We build assembly machines that clamp, press, lift and eject parts where there is little depth behind the tooling.
We need a short-stroke pneumatic cylinder that our own shop can make and our fitters can look after.

1. Stroke is 25.4 mm. It must lift 60 kg straight up on 6 bar. The load runs on its own guide.
2. It must also pull back with at least 800 N on 6 bar.
3. It must run at up to 500 mm/s with 2 kg of tooling, or 100 mm/s with the full 60 kg, and stop itself at both ends.
4. Air is filtered and can reach 17.2 bar. The machines stand indoors, clean and dry. Valves, throttles and load holding are ours.
5. With the rod in, it may take 75 mm from mounting face to rod tip. Fittings aside, it must stay inside a 90 mm circle.
6. Mass is 0.7 kg at most.
7. It bolts flat to a plate by four #10 socket screws on a 68.3 mm circle, 90 degrees apart, put in from the rod side. Only the rod may stand beyond the front face.
8. Any air connection is 1/8 NPT, all on one side, midway between two mounting screws.
9. Tools screw into the rod with a 1/2-20 UNF stud that enters 14 mm. A 5/8 inch spanner must reach the rod when it is in.
10. Fitters must be able to renew the seals with hand tools.
11. We need 2,000 a year at a factory cost of 45 dollars or less, with no more than 3,000 dollars of special tooling.
12. We are a turning and milling shop. One person assembles at a bench with hand tools and a small press.

# The design

**Force and bore**

Sixty kilograms weighs 589 N. A throttled cylinder needs push in reserve, so I want the load at about half of the theoretical push. That asks for 1,178 N at 6 bar, or 1,963 mm², which is a 50 mm bore. The nearest inch size with stock seals is 2 in, 50.8 mm: 2,027 mm² and 1,216 N, or 1,094 N if friction takes a tenth. A 1-1/2 in bore gives 616 N after friction, which barely moves the load. A 2-1/2 in bore, 63.5 mm, runs into the mounting holes, whose inner edges lie on a 63.1 mm circle.

For the return I consider a spring, which would save one port. A spring that pulls 800 N takes 800 N from the push and leaves 294 N, so it cannot lift the load. The cylinder is double acting. With a 19.05 mm rod the return area is 1,742 mm², and the pull is 940 N after friction.

**Holding the ends on**

One option is a barrel bored from solid bar as wide as the mounting pattern needs. Filling the space around the tube adds about 0.2 kg and breaks the 0.7 kg limit. Ends screwed onto a tube stop wherever the thread tightens, so the ports would not line up. I choose a thin tube between two discs, pulled together by four tie screws outside it. The discs can be turned into line before tightening, and a hex key opens the cylinder.

The mounting screw heads sit in 8.7 mm counterbores, which reach out to a 77 mm circle. Discs of 79.4 mm leave 1.2 mm outside them. The tie screws go on a 64.4 mm circle, 1.2 mm clear of the tube. Placed midway between the mounting holes, one would cross the port, so I turn them 22.5 degrees from the holes. Their heads sink into the rear cap and their threads end inside the head, so both outer faces stay clear.

At 17.2 bar the air acts out to the O-ring groove's 53.4 mm wall and parts the joint with π/4 × 53.4² × 1.72 = 3.9 kN. At 4 N m each #10 screw gives about 4/(0.2 × 0.00483) = 4.1 kN, so four give 16.6 kN.

**Ports in a thin disc**

The 1/8 NPT thread sets the disc thickness. It is 10.24 mm across at the mouth, and a 12.7 mm disc leaves 1.2 mm on each side, less at the chamfers. A wrench-tight fitting uses 6.9 mm of thread and I provide 7.9 mm. From the port a 4 mm drilling runs under the tube seat and meets another that rises into the chamber. At 500 mm/s the air in it moves at 2,027/12.57 × 0.5 = 81 m/s, about a quarter of the speed of sound.

The tap drill ends just under the edge of the tube seat. With a seat only 1.1 mm deep, 0.85 mm of metal remains above it. An O-ring around the tube's end, in a 1.7 mm groove with a land on each side, would need a seat more than 1.95 mm deep, which breaks into that hole or calls for thicker discs. So each tube end presses a 51 × 1.2 mm O-ring into a face groove 0.95 mm deep, a squeeze of 21%. Outside the groove the tube bears on a land 1.64 mm wide, 284 mm². The tie screws load it to 58 MPa. Mounting screws at 8 N m add up to 33 kN, of which the tie screws give back a little over a fifth as the tube shortens. That makes about 148 MPa, against a yield of 240 MPa.

This land sets the tube's wall of 3.1 mm. Pressure alone gives only 1.72 × 50.8/(2 × 3.1) = 14 MPa.

**Guiding the rod in little length**

The tube is 38.7 mm long, so a 25.4 mm stroke leaves 13.3 mm for the piston. It carries two nitrile U-cups with their open sides facing apart, and between them a filled PTFE strip that stands 0.19 mm proud and keeps aluminium off aluminium.

In the head, a lip 1.3 mm thick holds the rod's U-cup, and a 9 mm bronze bush closes the pocket from inside. Pressed in, it would lock the rod seal behind it, out of reach of hand tools. So it screws in, with an M28 × 1 thread. A thread alone could leave it off centre, so the bush starts with a plain end that fits closely in a 3 mm long bore. A drop of low-strength threadlocker keeps a turning rod from loosening it, and a slot across its inner face takes a strip of 3 mm steel. The bush stands 1.7 mm into the cylinder, and a 2.1 mm relief in the piston clears it. A bush as long as the rod's diameter would add 10 mm and bring the length to 75.1 mm, over the limit. The price of the short one is poor side support. With the rod out, the tip is 37.4 mm from the bush's middle and the strip only 9.5 mm behind it, so a side force at the tip loads the bush fivefold. The load's own guide has to take side forces.

The rod is C45 with 20 microns of hard chrome. Its tip stands 3.2 mm above the head when in, which exposes the full length of the spanner flats. The weakest section is there, about 106 mm² around the tool thread. The greatest push, 3,486 N at 17.2 bar, gives 33 MPa. A countersunk 3/8-24 screw holds the piston from behind, with anaerobic adhesive to lock it and seal its hole.

**Stopping and starting again**

Two kilograms at 500 mm/s carry 0.25 J, and 60 kg at 100 mm/s carry 0.3 J. Adjustable cushions would need needle valves, more seals and more length, and 45 dollars does not leave room for them. The piston lands metal to metal on a ring from 40 to 46 mm across, 408 mm². I estimate a blow of 13 kN, still to be tested. That is 32 MPa on the ring, 123 MPa at the rod's flats and about 235 MPa at the piston screw's 8.4 mm thread root. Each extension repeats it, so that screw's tightening torque and fatigue life must be worked out before release. At 17.2 bar the air adds 3.5 kN, 16.5 kN in all. The tie screws' preload is 16.6 kN at 4 N m, which leaves nothing in hand, and 14.1 kN at 3.4 N m, which is too little. The mounting screws at 8 N m raise the clamp to about 42 kN, so the cylinder must be bolted down before it runs.

A 40 mm recess lets air spread under a seated piston. Even if the stop ring sealed perfectly, π/4 × 40² × 0.6 = 754 N would lift the 589 N load.

**Making 2,000 a year**

Casting dies for the discs would cost more than the whole tooling allowance. Both discs are turned from the same 6061-T6 bar, then drilled, tapped and grooved on the mill and anodised black. Faces that must run true are cut in one chucking. The tube is turned and bored from thick-walled pipe. Its bore is honed, hard anodised and polished for the seals. Piston, rod and bush are turned too, and the head's thread for the bush is milled. Screws, seals, strip, port plugs and label are bought.

**Assembly and service**

The greased rod seal goes into the head, then the bush is screwed in up to its shoulder, with a drop of threadlocker. The rod is screwed to the piston and the strip and U-cups are fitted. Each disc gets its O-ring in grease. The tube stands in the rear cap, the piston enters over a lead-in chamfer, and the head slides over the rod's coned tip. The tie screws go in from the rear and are tightened crosswise. There are no cables; two hoses connect at the ports.

**Check against the brief**

1. Stroke and lift: met, 25.4 mm, with 1,094 N against 589 N.
2. Pull: met, 940 N against 800 N by calculation.
3. Speed and stopping: to be tested. The stops are sized for 0.3 J, with no cushions or bumpers.
4. Pressure: met by calculation at 17.2 bar, 3.9 kN against at least 14.1 kN of preload; each cylinder needs a leak test. There is no wiper, so it suits only the clean place described.
5. Size: met, 65.1 mm of the 75 mm with the rod in. The discs are 79.4 mm across in the 90 mm circle, and the shipping plugs reach 43.7 mm from the axis.
6. Mass: met by estimate, 0.63 kg at most against 0.7 kg, to be weighed.
7. Mounting: met, with four 5.2 mm holes 90 degrees apart on the 68.3 mm circle and 4.8 mm screw heads in 5.1 mm deep counterbores.
8. Ports: met, both 1/8 NPT on one side, midway between two mounting holes. The rear port's centre is only 6.35 mm above the mounting plate, so a fitting more than 12.7 mm across needs a cut-out there, and at the front port it would stand beyond the face, which point 7 forbids. The buyer has yet to confirm fittings and throttles that keep within this. The metal beside the threads is thin, so fittings must not be forced, and their tightening torque has still to be set by test. The first threads need a taper gauge.
9. Rod end: met, with 16 mm of full thread for the 14 mm stud. The flats are 3.2 mm long, so under a tool wider than the rod only a thin spanner fits. The buyer must say whether that will do; if not, the flats must be longer, for which 9.9 mm of length remain.
10. Seals by hand tools: met. Piston seals and O-rings are renewed with hex keys. For the rod seal the head comes off, and a steel strip turned with a spanner unscrews the bush.
11. Cost: not costed, nor is the special tooling; both need quotes. Bar stock, shared disc features, standard screws and seals, and plain stops serve it.
12. Shop: met for turning, milling and assembly, which needs no press. Honing, grinding, anodising and chrome plating must be bought in if the shop lacks them.

The rod is free to spin, so the tool's guide must hold its angle. A vented rod holds no load. A port left open in transit would let dirt in, so both ship with plugs. A 13.5 mm flange would hang 0.4 mm below the rear cap, and the cylinder would rock on it. I choose plugs with 12.5 mm flanges, which stay 0.1 mm inside the outer faces, so it stands flat with both in.

design.py (build123d, millimetres) builds the pieces and their assembly, and ends with product, the parts list, where each made piece names the folder of its shop programs. Its other words: bodies: what moves as one, the first standing still; joins: how the copies of a body hold; joints: a tree, each at 0 in the pose drawn; loose: taken away before the rest moves; flexible: thin and springy; stops: copies that meet at the end of a range; order: each copy with the way it comes from, and how far; show: about six seconds of the product at work; in_place: wound, tied or threaded where it sits; yearly: how many are made in a year; spec: the ratings, loads, sizes and flows of such a product; drives: what moves each axis; tools: tool points with their payload.

FILE: design.py
"""Round short-stroke air cylinder: double acting, 2 in bore, 1 in stroke, four tie screws."""

from math import degrees, pi, radians, tan

from build123d import *


# Main sizes
BORE = 50.8
STROKE = 25.4
DISC_D = 79.4
DISC_T = 12.7
GAP = 36.5  # between the discs
EDGE = 0.3  # chamfer on rims and mouths
LEAD = 0.5  # lead-in of seats and spigots
DRILL_POINT = 140
TAP_LEAD = 2.5  # pitches at a tap's tip that leave no full thread

# Tube, its seats and its O-rings
SEAT_D = 57.15
SEAT_DEPTH = 1.1  # leaves 0.85 of metal over the end of the port's tap drill
SEAT_Z = DISC_T - SEAT_DEPTH  # the floor, from a disc's outer face
TUBE_D = SEAT_D - 0.07  # slip fit in the seats
TUBE_L = GAP + 2 * SEAT_DEPTH
TUBE_BORE = BORE + 0.03  # as honed; the hard coat closes it to size and is polished to Ra 0.2
TUBE_LEAD_L, TUBE_LEAD_R = 0.7, 0.25  # 20 degree lead-in for the piston seals
TUBE_EDGE = 0.2  # clears the seat's corner
ORING_BORE, ORING_CORD = 51, 1.2
ORING_D = ORING_BORE + ORING_CORD
# The ring lies at the bore's edge, against its groove's outer wall. Outside it the tube bears on one land of 284 mm2:
# 58 MPa from the tie screws, and 148 MPa with the mounting screws at 8 N m as well, against a yield of 240.
ORING_GROOVE_D = ORING_D + ORING_CORD
ORING_GROOVE_W, ORING_GROOVE_DEPTH = 1.7, 0.95  # 21% squeeze, 70% full

# Mounting holes and tie screws: #10 socket head cap screws to ASME B18.3
HOLES = 4
MOUNT_PCD, MOUNT_ANGLE = 68.3, 45
TIE_PCD, TIE_ANGLE = 64.4, MOUNT_ANGLE + 22.5
CLEAR_D = 5.2
CBORE_D = 8.7
CBORE_DEPTH = 5.1
TIE_D, TIE_PITCH = 4.83, 25.4 / 32  # #10-32 UNF
TIE_L = 54
TIE_THREAD_L = 30
TIE_ROOT_D, TIE_PITCH_D = TIE_D - 1.08 * TIE_PITCH, TIE_D - 0.65 * TIE_PITCH
TIE_NECK_L = 1.5  # where the rolled thread runs out
TIE_HEAD_D, TIE_HEAD_H, TIE_KEY, TIE_KEY_DEPTH = 7.9, 4.8, 3.97, 2.6

# Ports: 1/8-27 NPT to ASME B1.20.1, on the -x side, at half the thickness of each disc
PORT_D, PORT_PITCH, PORT_TAPER = 10.24, 25.4 / 27, 1 / 16  # major diameter at the mouth
PORT_Z = DISC_T / 2
PORT_HAND_L, PORT_WRENCH_L = 4.1, 3 * PORT_PITCH  # L1 and L3: a fitting is hand tight, then wrench tight, at 6.9
PORT_THREAD_L = PORT_HAND_L + PORT_WRENCH_L + PORT_PITCH  # 7.9 of full thread, with a turn for the gauge's tolerance
PORT_TAP_L = PORT_THREAD_L + TAP_LEAD * PORT_PITCH  # 10.2 to the tip of a short-projection taper tap
PORT_DRILL_D = 8.8
PORT_DRILL_L = 11.7
AIR_D = 4  # drillings from port to chamber
AIR_R = 17.5  # where they open into the chamber
AIR_L = DISC_D / 2 - AIR_R + 1  # along the port's axis
RISER_L = DISC_T - PORT_Z + 0.5  # down from the inner face
RECESS_D, RECESS_DEPTH = 40, 0.8  # lets air reach a seated piston

# Lip seals: nitrile U-cups of 3/32 in section
CUP_W = CUP_H = 2.38
CUP_FLARE = 0.2  # of each free lip beyond its gland
CUP_HEEL, CUP_HEEL_PLAY = 1.0, 0.05  # the solid back
CUP_LIP, CUP_BEVEL, CUP_FLOOR = 0.7, 0.3, 0.5  # lip, its trimmed tip, and the floor between the lips
CUP_GROOVE_W = 3

# Rod guide in the head
ROD_SIZE = 19.05
LIP_D = 19.5  # clears the rod; a low-profile cylinder has no wiper
LIP_T = 1.3
POCKET_D = ROD_SIZE + 2 * CUP_W
BUSH_SEAT_D, BUSH_SEAT_L = 26.5, 3  # the plain bore that centres the bush
BUSH_D = BUSH_SEAT_D - 0.02  # close slip fit
BUSH_THREAD_D = 28  # M28 x 1, so that the bush comes out with hand tools
BUSH_BORE = ROD_SIZE + 0.02  # leaves 0.05 of play on the plated rod
BUSH_L = 9
BUSH_NECK_L = BUSH_SEAT_L + 0.5  # the bush's thread starts clear of the end of the head's
BUSH_SLOT_W, BUSH_SLOT_DEPTH = 3.2, 1.5  # for a strip of 3 mm steel
BUSH_SHOULDER = LIP_T + CUP_GROOVE_W  # below the head's outer face

# Piston
PISTON_D = BORE - 0.5
PISTON_T = TUBE_L - STROKE
PISTON_LAND = 1.3  # outside each seal groove
CUP_ROOT_D = BORE - 2 * CUP_W
STOP_D = CUP_ROOT_D  # the stop faces, 408 mm2 each, end here over solid metal
LAND_BEVEL = 0.3  # keeps the end lands off the discs
STRIP_W, STRIP_T, STRIP_GAP = 2.5, 1.5, 1.5
STRIP_D = BORE - 0.12  # running fit
STRIP_ROOT_D = STRIP_D - 2 * STRIP_T
STRIP_GROOVE_W = 2.65
RELIEF_D, RELIEF_DEPTH = 29.5, 2.1  # clears the bush
PISTON_GROOVES = [  # root diameter, lower flank, width
    (CUP_ROOT_D, PISTON_LAND, CUP_GROOVE_W),
    (STRIP_ROOT_D, (PISTON_T - STRIP_GROOVE_W) / 2, STRIP_GROOVE_W),
    (CUP_ROOT_D, PISTON_T - PISTON_LAND - CUP_GROOVE_W, CUP_GROOVE_W),
]
SOCKET_DEPTH = 3  # for the rod
SOCKET_Z = PISTON_T - RELIEF_DEPTH - SOCKET_DEPTH

# Piston screw: 3/8-24 UNF x 3/4 in countersunk socket screw to ASME B18.3
SCREW_D, SCREW_PITCH, SCREW_L = 9.525, 25.4 / 24, 19.05
SCREW_HEAD_D, SCREW_CONE, SCREW_RIM = 18.8, 82, 0.6
SCREW_KEY, SCREW_KEY_DEPTH = 5.56, 4
SCREW_SUNK = 0.2  # below the piston's rear face
SCREW_CLEAR_D = 10
SINK_D = SCREW_HEAD_D + 2 * (SCREW_SUNK + SCREW_RIM) * tan(radians(SCREW_CONE / 2))

# Rod
CHROME = 0.02
ROD_D = ROD_SIZE - 0.03 - 2 * CHROME  # f7 once it is plated
ROD_HOME = 3.2  # the tip above the head when retracted
ROD_OUT = 15.5
ROD_TURN = 8  # the rod is free to spin
ROD_L = TUBE_L - SOCKET_Z + SEAT_Z + ROD_HOME
TIP_D, TIP_L, TIP_ANGLE = 17.5, 3.5, 20  # a neck, and the cone that leads the rod through its seal
NECK_L = TIP_L - (ROD_D - TIP_D) / 2 / tan(radians(TIP_ANGLE))
FLATS_AF, FLATS_L = 15.875, 3.2  # 5/8 in spanner
TOOL_D, TOOL_PITCH = 12.7, 25.4 / 20  # 1/2-20 UNF for the tool
TOOL_THREAD_L, TOOL_DRILL_D, TOOL_DRILL_L = 16, 11.5, 21.5
TOOL_TAP_L = TOOL_THREAD_L + TAP_LEAD * TOOL_PITCH
SCREW_THREAD_L, SCREW_DRILL_D, SCREW_DRILL_L = 11.5, 8.5, 16
SCREW_TAP_L = SCREW_THREAD_L + TAP_LEAD * SCREW_PITCH

# Shipping plug and label
PLUG_FLANGE_D, PLUG_FLANGE_T = 12.5, 0.9  # within the disc's thickness, so that the cylinder stands flat
PLUG_OUT = 4  # flange's outer face beyond the rim
PLUG_L, PLUG_WALL, PLUG_TAPER = 9.5, 0.7, 4
LABEL_H, LABEL_T, LABEL_R = 9.5, 0.1, 1.6
LABEL_L = 38

# Heights in the assembly
TOP_Z = GAP + 2 * DISC_T
PISTON_Z = SEAT_Z + ROD_OUT
ROD_Z = PISTON_Z + SOCKET_Z
TIP_Z = ROD_Z + ROD_L

# Forces: at 6 bar it pushes with 1,094 N and, less the rod's area, pulls with 940 N
WORK_BAR, RATED_BAR = 6, 17.2
EFFICIENCY = 0.9  # after seal friction
PUSH_PER_BAR = pi / 4 * BORE**2 / 10  # N, before friction
WORK_PUSH, RATED_PUSH = (round(EFFICIENCY * bar * PUSH_PER_BAR) for bar in (WORK_BAR, RATED_BAR))

BASE = (Align.CENTER, Align.CENTER, Align.MIN)


def point_length(d, angle=DRILL_POINT):
    """Height of a cone of that diameter and included angle."""
    return d / 2 / tan(radians(angle / 2))


def half_section(*corners):
    """A sketch through (radius, z) corners, to revolve about Z."""
    with BuildSketch(Plane.XZ) as section:
        Polygon(*corners, align=None)
    return section.sketch


def circles(part, d, *heights):
    """The round edges of that diameter at those heights."""
    rounds = part.edges().filter_by(GeomType.CIRCLE)
    return [e for e in rounds if abs(2 * e.radius - d) < 1e-4 and any(abs(e.arc_center.Z - z) < 1e-4 for z in heights)]


def blind_hole(d, depth):
    """A drilled hole from z = 0 down, with its point."""
    with BuildPart() as hole:
        revolve(half_section((0, 0), (0, -depth - point_length(d)), (d / 2, -depth), (d / 2, 0)), Axis.Z)
    return hole.part


def tapped_hole(d, tap_l, drill_d, drill_l, taper=0):
    """A blind tapped hole from z = 0 down: chamfer, thread to the tap's tip, tap drill and point."""
    mouth_r, tip_r = ((d - depth * taper) / 2 for depth in (EDGE, tap_l))
    with BuildPart() as hole:
        revolve(half_section((0, 0), (0, -tap_l), (tip_r, -tap_l), (mouth_r, -EDGE), (mouth_r + EDGE, 0)), Axis.Z)
        add(blind_hole(drill_d, drill_l))
    return hole.part


def end_disc():
    """What head and rear cap share. The outer face is z = 0, the tube stands on top."""
    port = tapped_hole(PORT_D, PORT_TAP_L, PORT_DRILL_D, PORT_DRILL_L, PORT_TAPER)
    air, riser = blind_hole(AIR_D, AIR_L), blind_hole(AIR_D, RISER_L)
    with BuildPart() as disc:
        Cylinder(DISC_D / 2, DISC_T, align=BASE)
        chamfer(circles(disc, DISC_D, 0, DISC_T), EDGE)
        # Tube seat, with the O-ring's groove in its floor
        with Locations((0, 0, DISC_T)):
            Hole(SEAT_D / 2, SEAT_DEPTH)
        chamfer(circles(disc, SEAT_D, DISC_T), EDGE)
        with BuildSketch(Plane.XY.offset(SEAT_Z)):
            Circle(ORING_GROOVE_D / 2)
            Circle(ORING_GROOVE_D / 2 - ORING_GROOVE_W, mode=Mode.SUBTRACT)
        extrude(amount=-ORING_GROOVE_DEPTH, mode=Mode.SUBTRACT)
        # Port, and the drillings that lead under the tube into the chamber
        with Locations(Location((-DISC_D / 2, 0, PORT_Z), (0, -90, 0))):
            add([port, air], mode=Mode.SUBTRACT)
        with Locations((-AIR_R, 0, DISC_T)):
            add(riser, mode=Mode.SUBTRACT)
        # Mounting holes
        with PolarLocations(MOUNT_PCD / 2, HOLES, MOUNT_ANGLE):
            Hole(CLEAR_D / 2)
        chamfer(circles(disc, CLEAR_D, DISC_T), EDGE)
    return disc.part


def make_rear_cap():
    blank = end_disc()
    with BuildPart() as cap:
        add(blank)
        chamfer(circles(cap, CLEAR_D, 0), EDGE)
        # Air recess under the piston
        with Locations((0, 0, DISC_T)):
            Hole(RECESS_D / 2, SEAT_DEPTH + RECESS_DEPTH)
        # Tie screw holes
        with PolarLocations(TIE_PCD / 2, HOLES, TIE_ANGLE):
            Hole(CLEAR_D / 2)
            Cylinder(CBORE_D / 2, CBORE_DEPTH, align=BASE, mode=Mode.SUBTRACT)
        chamfer(circles(cap, CLEAR_D, DISC_T), EDGE)
        chamfer(circles(cap, CBORE_D, 0), EDGE / 2)
    return cap.part


def make_head():
    """Built with its outer face down, so its tie holes turn the other way."""
    blank = end_disc()
    with BuildPart() as head:
        add(blank)
        # Rod hole
        Hole(LIP_D / 2)
        with Locations((0, 0, DISC_T)):
            Hole(POCKET_D / 2, DISC_T - LIP_T)
            Hole(BUSH_SEAT_D / 2, DISC_T - BUSH_SHOULDER)
            Hole(BUSH_THREAD_D / 2, DISC_T - BUSH_SHOULDER - BUSH_SEAT_L)
        chamfer(circles(head, LIP_D, 0) + circles(head, POCKET_D, BUSH_SHOULDER), EDGE)
        chamfer(circles(head, BUSH_THREAD_D, SEAT_Z), LEAD)
        # Counterbores for the mounting screws
        with PolarLocations(MOUNT_PCD / 2, HOLES, MOUNT_ANGLE):
            Cylinder(CBORE_D / 2, CBORE_DEPTH, align=BASE, mode=Mode.SUBTRACT)
        chamfer(circles(head, CBORE_D, 0), EDGE / 2)
        # Tapped holes for the tie screws
        with PolarLocations(TIE_PCD / 2, HOLES, -TIE_ANGLE):
            Hole(TIE_D / 2)
        chamfer(circles(head, TIE_D, 0, DISC_T), EDGE)
    return head.part


def make_tube():
    r = TUBE_BORE / 2
    lead = half_section((0, 0), (r + TUBE_LEAD_R, 0), (r, TUBE_LEAD_L), (r, TUBE_L - TUBE_LEAD_L), (r + TUBE_LEAD_R, TUBE_L), (0, TUBE_L))
    with BuildPart() as tube:
        Cylinder(TUBE_D / 2, TUBE_L, align=BASE)
        chamfer(tube.edges().filter_by(GeomType.CIRCLE), TUBE_EDGE)
        revolve(lead, Axis.Z, mode=Mode.SUBTRACT)
    return tube.part


def make_rod_bush():
    """Its plain end stands on z = 0, the slotted end on top."""
    r, thread_r = BUSH_D / 2, BUSH_THREAD_D / 2
    outline = half_section((0, 0), (r, 0), (r, BUSH_NECK_L), (thread_r, BUSH_NECK_L), (thread_r, BUSH_L), (0, BUSH_L))
    with BuildPart() as bush:
        revolve(outline, Axis.Z)
        Hole(BUSH_BORE / 2)
        chamfer(circles(bush, BUSH_THREAD_D, BUSH_NECK_L, BUSH_L), LEAD)
        chamfer(circles(bush, BUSH_D, 0) + circles(bush, BUSH_BORE, 0, BUSH_L), EDGE)
        # Slot to turn it by
        with Locations((0, 0, BUSH_L)):
            Box(2 * BUSH_D, BUSH_SLOT_W, 2 * BUSH_SLOT_DEPTH, mode=Mode.SUBTRACT)
    return bush.part


def make_piston():
    sink = half_section((0, 0), (SINK_D / 2, 0), (0, point_length(SINK_D, SCREW_CONE)))
    r, stop_r = PISTON_D / 2, STOP_D / 2
    outline = half_section((0, 0), (stop_r, 0), (r, LAND_BEVEL), (r, PISTON_T - LAND_BEVEL), (stop_r, PISTON_T), (0, PISTON_T))
    with BuildPart() as piston:
        revolve(outline, Axis.Z)
        chamfer(circles(piston, PISTON_D, LAND_BEVEL, PISTON_T - LAND_BEVEL), EDGE)
        # Grooves for the two U-cups and the guide strip between them
        for root_d, z, width in PISTON_GROOVES:
            with BuildSketch(Plane.XY.offset(z)):
                Circle(BORE / 2)
                Circle(root_d / 2, mode=Mode.SUBTRACT)
            extrude(amount=width, mode=Mode.SUBTRACT)
        # Air recess, relief for the bush, and the rod's socket
        with Locations((0, 0, PISTON_T)):
            Hole(RECESS_D / 2, RECESS_DEPTH)
            Hole(RELIEF_D / 2, RELIEF_DEPTH)
            Hole(ROD_SIZE / 2, PISTON_T - SOCKET_Z)
        chamfer(circles(piston, ROD_SIZE, SOCKET_Z + SOCKET_DEPTH), EDGE)
        # Countersunk hole for the piston screw
        Hole(SCREW_CLEAR_D / 2)
        revolve(sink, Axis.Z, mode=Mode.SUBTRACT)
    return piston.part


def make_rod():
    r, tip_r = ROD_D / 2, TIP_D / 2
    outline = half_section((0, 0), (r - LEAD, 0), (r, LEAD), (r, ROD_L - TIP_L), (tip_r, ROD_L - NECK_L), (tip_r, ROD_L), (0, ROD_L))
    tool_hole = tapped_hole(TOOL_D, TOOL_TAP_L, TOOL_DRILL_D, TOOL_DRILL_L)
    screw_hole = tapped_hole(SCREW_D, SCREW_TAP_L, SCREW_DRILL_D, SCREW_DRILL_L)
    with BuildPart() as rod:
        revolve(outline, Axis.Z)
        chamfer(circles(rod, TIP_D, ROD_L), EDGE)
        # Spanner flats
        with BuildSketch(Plane.XY.offset(ROD_L)):
            Circle(ROD_SIZE)
            Rectangle(3 * ROD_SIZE, FLATS_AF, mode=Mode.SUBTRACT)
        extrude(amount=-FLATS_L, mode=Mode.SUBTRACT)
        with Locations((0, 0, ROD_L)):
            add(tool_hole, mode=Mode.SUBTRACT)
        # Thread for the piston screw
        add(screw_hole, rotation=(180, 0, 0), mode=Mode.SUBTRACT)
    return rod.part


def u_cup(inner_d):
    """A lip seal for a gland of that inner diameter: heel on z = 0, lips up, as moulded."""
    mid, tip = (inner_d + CUP_W) / 2, CUP_W / 2 + CUP_FLARE
    side = [(CUP_W / 2 - CUP_HEEL_PLAY, 0), (tip, CUP_H - CUP_BEVEL), (tip - CUP_BEVEL, CUP_H), (tip - CUP_LIP, CUP_H), (CUP_FLOOR / 2, CUP_HEEL)]
    section = half_section(*[(mid + x, z) for x, z in side], *[(mid - x, z) for x, z in reversed(side)])
    with BuildPart() as cup:
        revolve(section, Axis.Z)
    return cup.part


def make_piston_seal():
    return u_cup(CUP_ROOT_D)


def make_rod_seal():
    return u_cup(ROD_SIZE)


def make_tube_seal():
    with BuildPart() as ring:
        Torus(ORING_D / 2, ORING_CORD / 2)
    return ring.part


def make_guide_strip():
    with BuildPart() as strip:
        with BuildSketch():
            Circle(STRIP_D / 2)
            Circle(STRIP_ROOT_D / 2, mode=Mode.SUBTRACT)
            Rectangle(BORE, STRIP_GAP, align=(Align.MIN, Align.CENTER), mode=Mode.SUBTRACT)
        extrude(amount=STRIP_W / 2, both=True)
    return strip.part


def shank_groove(root_d, width, flank_angle):
    """What a groove takes from a tie screw's shank, from z = 0 down."""
    r, root_r = TIE_D / 2, root_d / 2
    flank = (r - root_r) * tan(radians(flank_angle))
    with BuildPart() as groove:
        revolve(half_section((r, 0), (root_r, -flank), (root_r, flank - width), (r, -width)), Axis.Z)
    return groove.part


def make_tie_screw():
    start = TIE_THREAD_L - TIE_L - TIE_NECK_L
    turns = int((start + DISC_T + GAP - CBORE_DEPTH) / TIE_PITCH)
    neck, vee = shank_groove(TIE_PITCH_D, TIE_NECK_L, 60), shank_groove(TIE_ROOT_D, 7 / 8 * TIE_PITCH, 30)
    with BuildPart() as screw:
        Cylinder(TIE_HEAD_D / 2, TIE_HEAD_H, align=BASE)
        with BuildSketch():
            Circle(TIE_D / 2)
        extrude(amount=-TIE_L)
        chamfer(circles(screw, TIE_HEAD_D, TIE_HEAD_H) + circles(screw, TIE_D, -TIE_L), LEAD)
        with BuildSketch(Plane.XY.offset(TIE_HEAD_H)):
            RegularPolygon(TIE_KEY / 2, 6, major_radius=False)
        extrude(amount=-TIE_KEY_DEPTH, mode=Mode.SUBTRACT)
        # The run-out, and the thread that lies bare between the discs, as rings without their lead
        with Locations((0, 0, start + TIE_NECK_L)):
            add(neck, mode=Mode.SUBTRACT)
        with Locations(*[(0, 0, start - (k + 1 / 8) * TIE_PITCH) for k in range(turns)]):
            add(vee, mode=Mode.SUBTRACT)
    return screw.part


def make_piston_screw():
    r, head_r = SCREW_D / 2, SCREW_HEAD_D / 2
    neck = SCREW_RIM + point_length(SCREW_HEAD_D - SCREW_D, SCREW_CONE)
    outline = half_section((0, 0), (0, -SCREW_L), (r, -SCREW_L), (r, -neck), (head_r, -SCREW_RIM), (head_r, 0))
    with BuildPart() as screw:
        revolve(outline, Axis.Z)
        chamfer(circles(screw, SCREW_D, -SCREW_L), LEAD)
        with BuildSketch():
            RegularPolygon(SCREW_KEY / 2, 6, major_radius=False)
        extrude(amount=-SCREW_KEY_DEPTH, mode=Mode.SUBTRACT)
    return screw.part


def make_port_plug():
    """A hollow taper plug, its flange's outer face on z = 0."""
    slope = tan(radians(PLUG_TAPER))
    top_r = PORT_D / 2 + (PLUG_OUT + EDGE) * slope
    end_r = top_r - PLUG_L * slope
    cup = half_section((0, 0), (0, -PLUG_L), (end_r, -PLUG_L), (top_r, 0))
    hollow = half_section((0, 0), (0, PLUG_WALL - PLUG_L), (end_r - PLUG_WALL, PLUG_WALL - PLUG_L), (top_r - PLUG_WALL, 0))
    with BuildPart() as plug:
        with BuildSketch():
            Circle(PLUG_FLANGE_D / 2)
        extrude(amount=-PLUG_FLANGE_T)
        fillet(plug.edges().filter_by(GeomType.CIRCLE), EDGE)
        revolve(cup, Axis.Z)
        chamfer(circles(plug, 2 * end_r, -PLUG_L), EDGE)
        revolve(hollow, Axis.Z, mode=Mode.SUBTRACT)
    return plug.part


def make_label():
    """A blank film as it lies on the head's rim, about +x."""
    r = DISC_D / 2
    with BuildPart() as label:
        with BuildSketch(Plane.XZ.rotated((0, 0, -degrees(LABEL_L / r) / 2))):
            with Locations((r + LABEL_T / 2, 0)):
                Rectangle(LABEL_T, LABEL_H)
        revolve(axis=Axis.Z, revolution_arc=degrees(LABEL_L / r))
        fillet([e for e in label.edges() if e.length < 2 * LABEL_T], LABEL_R)
    return label.part


if __name__ == "__main__":
    OVER = (180, 0, 0)
    piston_seal, tube_seal, tie_screw, port_plug = make_piston_seal(), make_tube_seal(), make_tie_screw(), make_port_plug()
    heel = PISTON_LAND + CUP_GROOVE_W
    oring = ORING_GROOVE_DEPTH / 2
    assembly = Compound(children=[
        Location((0, 0, 0)) * make_rear_cap(),  # Rear cap-1
        Location((0, 0, SEAT_Z)) * make_tube(),  # Tube-1
        Location((0, 0, TOP_Z), OVER) * make_head(),  # Head-1
        Location((0, 0, SEAT_Z - oring)) * tube_seal,  # Tube seal-1
        Location((0, 0, SEAT_Z + TUBE_L + oring)) * tube_seal,  # Tube seal-2
        Location((0, 0, TOP_Z - BUSH_SHOULDER), OVER) * make_rod_bush(),  # Rod bush-1
        Location((0, 0, TOP_Z - LIP_T), OVER) * make_rod_seal(),  # Rod seal-1
        *[at * Location((0, 0, CBORE_DEPTH), OVER) * tie_screw for at in PolarLocations(TIE_PCD / 2, HOLES, TIE_ANGLE)],  # Tie screw
        Location((0, 0, PISTON_Z)) * make_piston(),  # Piston-1
        Location((0, 0, ROD_Z), (0, 0, ROD_TURN)) * make_rod(),  # Rod-1
        Location((0, 0, PISTON_Z + SCREW_SUNK), OVER) * make_piston_screw(),  # Piston screw-1
        Location((0, 0, PISTON_Z + heel), OVER) * piston_seal,  # Piston seal-1
        Location((0, 0, PISTON_Z + PISTON_T - heel)) * piston_seal,  # Piston seal-2
        Location((0, 0, PISTON_Z + PISTON_T / 2)) * make_guide_strip(),  # Guide strip-1
        Location((-DISC_D / 2 - PLUG_OUT, 0, TOP_Z - PORT_Z), (0, -90, 0)) * port_plug,  # Port plug-1
        Location((-DISC_D / 2 - PLUG_OUT, 0, PORT_Z), (0, -90, 0)) * port_plug,  # Port plug-2
        Location((0, 0, TOP_Z - PORT_Z)) * make_label(),  # Label-1
    ])


def thread(male, d, pitch, start, end):
    return {"male": male, "d": d, "pitch": round(pitch, 3), "from": start, "to": end}


UP, DOWN = [0, 0, 1], [0, 0, -1]
TIE_SCREWS = [f"Tie screw-{k + 1}" for k in range(HOLES)]
HOME, FULL = -ROD_OUT, STROKE - ROD_OUT
HEAD_PORT_Z = TOP_Z - PORT_Z
PORT_X = -DISC_D / 2 + PORT_THREAD_L

# Supply: compressed air, 6 bar (17.2 at most), from an outside 5/2 valve; an outside dump valve is the stop.
# The rear cap's port extends the rod, the head's port retracts it. There is no cable, board or sensor.
# Meter-out throttles in the ports set the speed; a lifted load needs a pilot check valve, since a vented rod holds nothing.
product = {
    "name": "Short-stroke pneumatic cylinder, 2 in bore, 1 in stroke",
    "yearly": 2000,
    "pieces": {
        "Rear cap": {"folder": "rear_cap", "material": "aluminium 6061-T6", "finish": "black anodised"},
        "Head": {"folder": "head", "material": "aluminium 6061-T6", "finish": "black anodised"},
        "Tube": {"folder": "tube", "material": "aluminium 6061-T6", "finish": "aluminium", "inside": "grey anodised"},
        "Piston": {"folder": "piston", "material": "aluminium 6061-T6", "finish": "aluminium"},
        "Rod": {"folder": "rod", "material": "steel C45", "finish": "chrome"},
        "Rod bush": {"folder": "rod_bush", "material": "phosphor bronze", "finish": "bronze"},
        "Tie screw": {"bought": "socket head cap screw #10-32 UNF x 2-1/8 in, ASME B18.3", "material": "alloy steel 42CrMo4", "finish": "blackened steel",
                      "threads": [thread(True, TIE_D, TIE_PITCH, [0, 0, TIE_THREAD_L - TIE_L], [0, 0, -TIE_L])]},
        "Piston screw": {"bought": "countersunk socket screw 3/8-24 UNF x 3/4 in, ASME B18.3", "material": "alloy steel 42CrMo4", "finish": "blackened steel",
                         "threads": [thread(True, SCREW_D, SCREW_PITCH, [0, 0, -SCREW_L / 3], [0, 0, -SCREW_L])]},
        "Piston seal": {"bought": "U-cup lip seal 1-13/16 x 2 x 3/32 in, NBR 80", "material": "rubber NBR", "finish": "black rubber"},
        "Rod seal": {"bought": "U-cup lip seal 3/4 x 15/16 x 3/32 in, NBR 80", "material": "rubber NBR", "finish": "black rubber"},
        "Tube seal": {"bought": f"ORING {ORING_BORE}x{ORING_CORD}", "material": "rubber NBR", "finish": "black rubber"},
        "Guide strip": {"bought": "piston guide strip 2.5 x 1.5, bronze-filled PTFE", "material": "PTFE", "finish": "#7a5c3c plastic", "flexible": True},
        "Port plug": {"bought": "tapered shipping plug for 1/8 NPT, flange 12.5 mm", "material": "LDPE", "finish": "#3f6fb0 plastic"},
        "Label": {"bought": "self-adhesive polyester label 38 x 9.5", "material": "PET", "finish": "white plastic", "flexible": True},
    },
    "bodies": {
        "body": ["Rear cap-1", "Tube-1", "Head-1"],
        "plunger": ["Piston-1", "Rod-1", "Piston screw-1", "Piston seal-1", "Piston seal-2", "Guide strip-1"],
        "plug": ["Port plug-1"],
        "rear_plug": ["Port plug-2"],
    },
    "joins": [
        ["Rod bush-1", "Head-1", "glue"],  # a drop of low-strength threadlocker on its thread, which hand tools can break
        # Anaerobic adhesive in socket, countersink and thread locks the screw and seals its hole between the two chambers
        ["Rod-1", "Piston-1", "glue"],
        ["Piston screw-1", "Piston-1", "glue"],
        ["Piston screw-1", "Rod-1", "glue"],
        ["Label-1", "Head-1", "glue"],
    ],
    "joints": [
        # Air drives the slide; the turn is endless and undriven, against seal friction only
        {"name": "rod", "type": "turn-slide", "on": "body", "moves": "plunger", "at": [0, 0, TOP_Z], "axis": UP, "range": [HOME, FULL]},
        {"name": "unplug", "type": "slide", "on": "body", "moves": "plug", "at": [-DISC_D / 2, 0, HEAD_PORT_Z], "axis": [-1, 0, 0], "range": [0, 15], "loose": True},
        {"name": "unplug_rear", "type": "slide", "on": "body", "moves": "rear_plug", "at": [-DISC_D / 2, 0, PORT_Z], "axis": [-1, 0, 0], "range": [0, 15], "loose": True},
    ],
    "stops": [
        {"joint": "rod.slide", "at": HOME, "between": ["Piston-1", "Rear cap-1"]},
        {"joint": "rod.slide", "at": FULL, "between": ["Piston-1", "Head-1"]},
    ],
    # Rated and peak are the push at 6 and 17.2 bar; the pull is 14% less
    # Speed and payload are separate limits. The plain stops take 0.3 J: 2 kg at 500 mm/s, or the full payload throttled to 100 mm/s
    "drives": [{"joint": "rod.slide", "by": ["Tube-1", "Piston-1"], "rated": WORK_PUSH, "peak": RATED_PUSH, "speed": 500, "brake": False}],
    "tools": [{"on": "Rod-1", "at": [0, 0, TIP_Z], "payload_kg": 60}],  # along the axis, bolted down, with the load on its own guide
    "order": [
        {"group": "head", "steps": [
            {"put": ["Head-1"]},
            {"put": ["Rod seal-1"], "from": DOWN, "travel": 20},
            {"put": ["Rod bush-1"], "from": DOWN, "travel": 20},  # screwed in up to its shoulder
            {"put": ["Tube seal-2"], "from": DOWN, "travel": 15},  # grease keeps it in its groove
        ]},
        {"group": "plunger", "steps": [
            {"put": ["Piston-1"]},
            {"put": ["Rod-1"], "from": UP, "travel": 15},
            {"put": ["Piston screw-1"], "from": DOWN, "travel": 25},
            {"put": ["Guide strip-1"], "in_place": "wound"},  # a cut length, laid once round its groove
            {"put": ["Piston seal-1"], "from": DOWN, "travel": 15},  # both are stretched over the end lands
            {"put": ["Piston seal-2"], "from": UP, "travel": 50},
        ]},
        {"put": ["Rear cap-1"]},
        {"put": ["Tube seal-1"], "from": UP, "travel": 15},
        {"put": ["Tube-1"], "from": UP, "travel": 15},
        {"put": ["@plunger"], "from": UP, "travel": 35},
        {"put": ["@head"], "from": UP, "travel": 40},
        {"put": TIE_SCREWS, "from": DOWN, "travel": 65},  # tightened crosswise to 3.4 to 4 N m
        {"put": ["Port plug-1", "Port plug-2"], "from": [-1, 0, 0], "travel": 15},
        {"put": ["Label-1"], "from": [1, 0, 0], "travel": 15},
    ],
    "show": [
        {"move": {"unplug": 15, "unplug_rear": 15}, "seconds": 0.6},
        {"move": {"rod.slide": HOME}, "seconds": 0.8},
        {"move": {"rod.slide": FULL}, "seconds": 1},
        {"move": {"rod.turn": 90}, "seconds": 0.7},  # by hand, to line up the tool
        {"move": {"rod.slide": HOME}, "seconds": 1},
        {"move": {"rod.slide": FULL}, "seconds": 1},
        {"move": {"rod.slide": 0, "rod.turn": 0}, "seconds": 0.8},
    ],
    "spec": {
        "grams": 630,
        "size": [DISC_D + PLUG_OUT, DISC_D, TIP_Z],
        "mates": [["Head-1", "1/8 NPT"], ["Rear cap-1", "1/8 NPT"], ["Rod-1", "1/2-20"], ["Head-1", f"PCD {MOUNT_PCD}"], ["Rear cap-1", f"PCD {MOUNT_PCD}"]],
        "work": [{"drive": "rod.slide", "by": "fluid", "out": "rod.slide", "travel": STROKE, "newtons": WORK_PUSH, "rated": round(WORK_BAR * PUSH_PER_BAR)}],
        "loads": [{"in": "Tube-1", "bar": RATED_BAR}, {"on": "Rod-1", "newtons": round(RATED_BAR * PUSH_PER_BAR), "way": DOWN, "at": [0, 0, TIP_Z]}],
        "flows": [
            {"of": "air", "bar": RATED_BAR, "in": [PORT_X, 0, PORT_Z], "out": [0, 0, (SEAT_Z + PISTON_Z) / 2], "bore": 3},
            {"of": "air", "bar": RATED_BAR, "in": [PORT_X, 0, HEAD_PORT_Z], "out": [AIR_R, 0, SEAT_Z + TUBE_L - FULL / 2], "bore": 3},
        ],
    },
}
